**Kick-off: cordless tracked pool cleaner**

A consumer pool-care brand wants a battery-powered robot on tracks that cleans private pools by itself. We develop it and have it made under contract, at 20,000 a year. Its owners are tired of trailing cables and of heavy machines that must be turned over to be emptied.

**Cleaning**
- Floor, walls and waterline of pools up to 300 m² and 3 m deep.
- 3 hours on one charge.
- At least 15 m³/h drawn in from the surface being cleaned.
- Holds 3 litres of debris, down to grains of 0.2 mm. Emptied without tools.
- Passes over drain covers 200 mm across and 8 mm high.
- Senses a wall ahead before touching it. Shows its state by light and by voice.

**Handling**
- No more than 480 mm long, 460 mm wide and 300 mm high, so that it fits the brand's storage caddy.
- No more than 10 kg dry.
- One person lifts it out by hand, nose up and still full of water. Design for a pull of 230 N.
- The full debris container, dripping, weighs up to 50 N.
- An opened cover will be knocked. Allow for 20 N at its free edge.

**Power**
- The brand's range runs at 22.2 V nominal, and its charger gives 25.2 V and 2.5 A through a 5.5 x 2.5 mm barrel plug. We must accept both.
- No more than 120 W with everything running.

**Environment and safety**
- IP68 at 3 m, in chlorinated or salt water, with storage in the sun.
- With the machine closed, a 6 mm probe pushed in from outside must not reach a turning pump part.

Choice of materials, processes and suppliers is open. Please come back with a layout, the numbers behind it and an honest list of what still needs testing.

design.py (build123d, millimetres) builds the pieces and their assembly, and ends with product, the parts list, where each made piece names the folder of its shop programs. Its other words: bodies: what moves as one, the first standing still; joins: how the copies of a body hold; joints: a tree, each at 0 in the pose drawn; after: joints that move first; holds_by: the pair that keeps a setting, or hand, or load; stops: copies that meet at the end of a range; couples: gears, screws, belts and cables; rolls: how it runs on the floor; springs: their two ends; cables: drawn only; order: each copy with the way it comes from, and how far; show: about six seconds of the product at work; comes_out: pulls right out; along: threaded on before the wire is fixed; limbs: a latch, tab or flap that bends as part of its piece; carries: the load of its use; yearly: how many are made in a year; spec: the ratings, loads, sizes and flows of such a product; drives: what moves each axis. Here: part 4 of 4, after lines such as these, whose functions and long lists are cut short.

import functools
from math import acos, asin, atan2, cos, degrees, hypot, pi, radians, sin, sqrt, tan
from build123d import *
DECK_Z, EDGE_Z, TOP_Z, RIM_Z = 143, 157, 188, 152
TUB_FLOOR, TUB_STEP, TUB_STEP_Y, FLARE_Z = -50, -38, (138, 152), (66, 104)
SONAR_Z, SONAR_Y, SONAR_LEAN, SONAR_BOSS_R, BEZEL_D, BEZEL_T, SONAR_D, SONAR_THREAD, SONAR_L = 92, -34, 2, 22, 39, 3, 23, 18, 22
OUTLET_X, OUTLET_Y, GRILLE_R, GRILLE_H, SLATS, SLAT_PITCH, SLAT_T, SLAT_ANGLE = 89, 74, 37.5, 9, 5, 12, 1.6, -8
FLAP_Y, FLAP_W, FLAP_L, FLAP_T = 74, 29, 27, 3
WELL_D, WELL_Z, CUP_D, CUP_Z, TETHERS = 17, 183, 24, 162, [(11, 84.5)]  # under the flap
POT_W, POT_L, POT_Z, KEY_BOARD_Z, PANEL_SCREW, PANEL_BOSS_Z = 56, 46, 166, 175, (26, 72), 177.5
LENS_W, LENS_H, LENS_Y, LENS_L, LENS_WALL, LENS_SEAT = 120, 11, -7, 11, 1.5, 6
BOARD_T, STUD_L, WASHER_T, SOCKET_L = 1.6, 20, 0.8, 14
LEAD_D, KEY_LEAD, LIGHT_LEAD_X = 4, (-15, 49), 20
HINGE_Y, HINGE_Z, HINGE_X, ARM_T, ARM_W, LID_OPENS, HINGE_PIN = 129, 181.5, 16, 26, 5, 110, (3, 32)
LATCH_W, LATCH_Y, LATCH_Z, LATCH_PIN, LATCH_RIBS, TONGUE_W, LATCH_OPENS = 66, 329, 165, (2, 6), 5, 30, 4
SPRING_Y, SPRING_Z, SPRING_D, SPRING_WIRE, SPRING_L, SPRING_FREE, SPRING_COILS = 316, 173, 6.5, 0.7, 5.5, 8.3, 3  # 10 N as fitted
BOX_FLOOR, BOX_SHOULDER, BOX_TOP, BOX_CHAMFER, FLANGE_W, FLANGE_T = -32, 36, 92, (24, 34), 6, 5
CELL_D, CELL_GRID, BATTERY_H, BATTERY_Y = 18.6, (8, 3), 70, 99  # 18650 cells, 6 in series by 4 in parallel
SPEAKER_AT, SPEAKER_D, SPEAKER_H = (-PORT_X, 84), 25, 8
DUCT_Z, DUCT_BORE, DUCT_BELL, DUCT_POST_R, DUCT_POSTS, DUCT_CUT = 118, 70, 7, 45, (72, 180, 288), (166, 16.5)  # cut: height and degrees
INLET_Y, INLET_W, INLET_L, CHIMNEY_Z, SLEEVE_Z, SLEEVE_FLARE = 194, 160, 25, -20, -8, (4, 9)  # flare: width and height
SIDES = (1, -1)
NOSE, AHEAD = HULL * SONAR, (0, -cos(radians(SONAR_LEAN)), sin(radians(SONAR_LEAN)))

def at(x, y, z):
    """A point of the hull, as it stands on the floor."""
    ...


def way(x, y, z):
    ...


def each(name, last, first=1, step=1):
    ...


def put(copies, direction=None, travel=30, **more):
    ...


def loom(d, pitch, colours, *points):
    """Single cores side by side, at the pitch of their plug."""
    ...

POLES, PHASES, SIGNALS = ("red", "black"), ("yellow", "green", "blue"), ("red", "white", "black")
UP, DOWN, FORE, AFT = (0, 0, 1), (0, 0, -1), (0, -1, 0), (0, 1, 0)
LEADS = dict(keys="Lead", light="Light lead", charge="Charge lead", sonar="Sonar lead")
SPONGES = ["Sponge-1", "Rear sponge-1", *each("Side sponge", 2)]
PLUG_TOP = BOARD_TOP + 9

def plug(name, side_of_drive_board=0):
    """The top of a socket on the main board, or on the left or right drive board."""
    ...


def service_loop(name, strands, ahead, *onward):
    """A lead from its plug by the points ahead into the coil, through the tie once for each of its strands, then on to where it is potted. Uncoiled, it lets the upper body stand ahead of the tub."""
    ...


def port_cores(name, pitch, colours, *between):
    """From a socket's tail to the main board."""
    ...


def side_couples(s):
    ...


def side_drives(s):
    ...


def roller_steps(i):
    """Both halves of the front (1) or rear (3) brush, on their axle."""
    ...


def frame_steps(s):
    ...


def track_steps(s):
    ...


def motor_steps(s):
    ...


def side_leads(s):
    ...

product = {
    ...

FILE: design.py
    "springs": [{"copy": "Latch spring-1", "from": ["lid", at(0, SPRING_Y, SPRING_Z)], "to": ["latch", at(0, SPRING_Y, SPRING_Z + SPRING_L)]}],
    "couples": [*side_couples(1), *side_couples(-1)],
    "drives": [*side_drives(1), *side_drives(-1)],
    "rolls": {"along": [0, -1, 0], "wheels": [["left rear brush", "Roller skin-3"], ["right rear brush", "Roller skin-4"]], "driven_by": "left rear brush"},
    # Rails. Battery 22.2 V (25.2 V full), 5.4 A peak, through the main board's 10 A fuse and its latching power switch, which the button works and
    # which cuts all drives. Charger 25.2 V 2.5 A, through socket, fuse, charge switch and diode; it also wakes the controller, which closes that switch only while
    # the pack's thermistor reads 0 to 45 C. On the main board, 5 V 2 A from a step-down converter, and 3.3 V 0.4 A from that.
    # Each drive board takes 22.2 V 2.7 A (red, black) and a three-core serial link. It feeds its track motor (0.7 A, 1.3 A peak) and its pump (2 A, 2.4 A peak) from a
    # three-phase bridge each (yellow, green, blue), whose current limit chops at that peak, and reads the Hall sensors (grey). Pumps at 80% of their speed give the 3 hours;
    # they are throttled while the nose rises at a wall. Sonar and light bar take 5 V and their signals, the key board its button, lamps and water contacts,
    # each by a black jacketed lead that plugs into the box's cover. The speaker hangs on the main board's amplifier.
    # Three plugs on the main board fit no other socket in the box: the charger's is a 2-way JST NV, the light bar's a 4-way XH and the sonar's a 5-way XH
    # The cores in the box end in plugs for the boards' sockets, and those from the cover are 100 mm longer than drawn, so that it lifts off
    "cables": [
        *loom(2.4, 4, ("white", "black", "red"), ((0, BATTERY_Y - 27.5, 22), FORE), ((0, 59, 36), UP), ((0, 58, PLUG_TOP), UP), (plug("battery"), DOWN)),
        *side_leads(1), *side_leads(-1),
        service_loop("sonar", [3], [((-7, 17, 133), (1, 0, 0)), ((8, 32, 138), AFT)],
                     ((-23, 56, 140), (0.3, -1, -0.1)), ((-6, 18, 122), (0.3, -1, -1)), ((0, SONAR_Y + SONAR_L - BEZEL_T / 2, SONAR_Z), FORE)),
        service_loop("light", [2, 4], [], ((-18, 72, 143), (0.4, -1, 0)), ((0, 42, 145), (1, -1, 0.1)),
                     ((LIGHT_LEAD_X, 14, DECK_Z + LENS_H / 2), FORE), ((LIGHT_LEAD_X, LENS_Y + LENS_L - LENS_SEAT + BOARD_T, DECK_Z + LENS_H / 2), FORE)),
        service_loop("keys", [7, 6], [((0, 66, 134), (1, 0, 0.2))], ((-18, 66, 149), (0.2, -1, 0.1)), ((*KEY_LEAD, POT_Z - 1), UP), ((*KEY_LEAD, KEY_BOARD_Z), UP)),
        service_loop("charge", [1, 0, 5], [], ((-7, 89, 146), (0.5, -1, 0.2)), ((0, FLAP_Y, CUP_Z), UP), ((0, FLAP_Y, WELL_Z - SOCKET_L), UP)),
        *port_cores("sonar", 1.3, SIGNALS, ((-16, 67, 80), (0.5, 1, 0)), ((5, 109, 79), AFT)), *port_cores("light", 1.3, SIGNALS, ((26, 48, 79), AFT), ((32, 92, 74), AFT), ((27, 112, 74), AFT)),
        *port_cores("keys", 1.3, (*PHASES, "black")), *port_cores("charge", 2, POLES, ((33, 106, 80), (0.8, 1, 0))),
        *loom(1.2, 2, POLES, ((SPEAKER_AT[0], SPEAKER_AT[1] + SPEAKER_D / 2 - 1, BOX_TOP - 6), AFT), (plug("speaker"), DOWN))],
    "order": [
        put("Tub-1"), put("Drain flap-1", DOWN), put("Inlet plate-1", DOWN), put(each("Inlet screw", 4), DOWN),
        {"group": "motor box", "steps": [
            put("Motor box-1"), *motor_steps(1), *motor_steps(-1), put("Battery-1", UP, 130), put("Battery pad-1", UP, 60), put("Carrier-1", UP, 60), put(each("Carrier screw", 4), UP, 60),
            put(["Main board-1", *each("Drive board", 2)], UP, 50), put(each("Board screw", 12), UP, 50), put("Cord seal-1", UP),
            {"group": "pumps", "steps": [
                put("Box cover-1"), put([f"{name} socket-1" for name in LEADS.values()], UP), put(each("Lead socket nut", 4), DOWN), put("Relief valve-1", UP), put("Valve nut-1", DOWN), put("Speaker-1", DOWN),
                *[put([f"Pump motor-{k}", f"Pump shaft-{k}"], DOWN, 55) for k in (1, 2)], put(each("Pump motor screw", 8), UP),
                put(each("Pump seal", 2), UP, 50), put(each("Pump seal", 4, 3), UP, 50), put(each("Lower guard", 2), UP), put(["Left impeller-1", "Right impeller-1"], UP), put(each("Impeller screw", 2), UP),
                put(each("Duct", 2), UP), put(each("Duct screw", 6), UP, 60), put(each("Duct seal", 2), UP, 40), put("Cable tie-1", UP), put("Tie screw-1", UP)]},
            put("@pumps", UP, 60), put(each("Cover screw", 8), UP)]},
        put(["Float-1", "Rear float-1", "Inlet gasket-1"], UP, 180), put("@motor box", UP, 190),
        *frame_steps(1), *frame_steps(-1), put(each("Foot screw", 4), DOWN), *roller_steps(1), *roller_steps(3), *track_steps(1), *track_steps(-1),
        {"group": "basket", "steps": [
            put(["Front mesh-1", "Rear mesh-1", *each("Side mesh", 2)]), put("Basket-1", DOWN, 190), put("Inlet flap-1", UP, 170), put("Flap clamp-1", UP, 170), put(each("Clamp screw", 3), UP, 175),
            put(SPONGES, DOWN, 170), put("Sponge frame-1", DOWN, 180),  # with the basket upside down, so that the sponges lean on it
            put("Basket lid-1", UP)]},
        put("@basket", UP, 200),
        {"group": "upper body", "steps": [
            put("Shell-1"), put("Sonar bezel-1", AHEAD), put("Sonar-1", AHEAD, 40), put("Sonar nut-1", [-v for v in AHEAD]),
            {"group": "deck", "steps": [
                put("Deck-1"), put(["Left grille-1", "Right grille-1"], UP), put(each("Grille screw", 4), UP),
                {"group": "panel", "steps": [
                    put("Panel-1"), put("Button-1", DOWN), put("Key board-1", DOWN), put(each("Key screw", 2), DOWN),
                    put(each("Contact washer", 2), UP), put(each("Water contact", 2), UP), put(each("Contact nut", 2), DOWN),
                    put("Charge socket-1", UP), put("Socket nut-1", DOWN), put(["Panel potting-1", "Socket potting-1"], in_place="poured"), put("Socket flap-1", UP)]},
                put("@panel", UP, 40), put(each("Panel screw", 2), DOWN),
                {"group": "light bar", "steps": [put("Light lens-1"), put("Light board-1", AFT), put("Lens potting-1", in_place="poured")]},
                put("@light bar", DOWN), put("Handle underside-1", DOWN), put(each("Handle screw", 4), DOWN)]},
            put("@deck", UP, 40), put([*each("Deck screw", 2), *each("Nose screw", 2)], DOWN, 40), put(each("Rim screw", 2), UP),
            {"group": "lid", "steps": [put("Lid-1"), put("Hinge bracket-1", FORE), put("Hinge pin-1", (1, 0, 0)), put("Hinge pin-2", (-1, 0, 0))]},
            put("@lid", path=[way(0, 50, 0), way(0, 0, 60)]), put(each("Hinge screw", 4), DOWN),
            put("Latch spring-1", UP), put("Latch-1", AFT, 45), put("Latch pin-1", (1, 0, 0)), put("Latch pin-2", (-1, 0, 0))]},
        # The upper body stands on its nose ahead of the tub while its four plugs are screwed home from above; its leads are laid aft as it is set on.
        # Then, through the open lid with the basket lifted out, their slack is coiled and the tie is closed round it
        put([f"{name} plug-1" for name in LEADS.values()], UP), put("@upper body", UP, 150), put(each("Shell screw", 6), DOWN, 30)],
    "show": [
        {"move": {"left pump": 1440, "right pump": 1440, "inlet flap": 70}, "light": True, "seconds": 0.7},
        {"move": {"left wheel": 360, "right wheel": 360, "left pump": 4320, "right pump": 4320}, "seconds": 2, "steady": True},
        {"move": {"latch": LATCH_OPENS, "inlet flap": 0}, "light": False, "seconds": 0.3}, {"move": {"lid": LID_OPENS}, "seconds": 0.8}, {"move": {"basket": 200}, "seconds": 0.8},
        {"move": {"basket": 0}, "seconds": 0.6}, {"move": {"lid": 0}, "seconds": 0.6}, {"move": {"latch": 0}, "seconds": 0.2}],
    "carries": [{"on": ["Basket-1"], "newtons": 50}],  # a basket full of water and debris
    "spec": {"size": [410, 427, 265], "grams": 8500, "volts": 22.2, "watts": 120, "ip": 68, "run_hours": 3,
             "loads": [{"on": "Deck-1", "newtons": 230, "way": way(*FORE), "at": at(0, -56, 160)}],  # lifted out by its handle, full of water
             # Leaves must pass from the slot into the basket; from there on only water passes, through the mesh.
             "flows": [{"of": "water", "bar": 0.05, "in": at(0, INLET_Y, TUB_STEP + 2), "out": at(0, INLET_Y + 15, 70), "open": {"inlet flap": 70}, "bore": 20},
                       *[{"of": "water", "bar": 0.05, "in": at(0, INLET_Y, TUB_STEP + 2), "out": at(s * OUTLET_X, OUTLET_Y + SLAT_PITCH / 2, DUCT_CUT[0] - 4), "open": {"inlet flap": 70}} for s in SIDES]]},
}
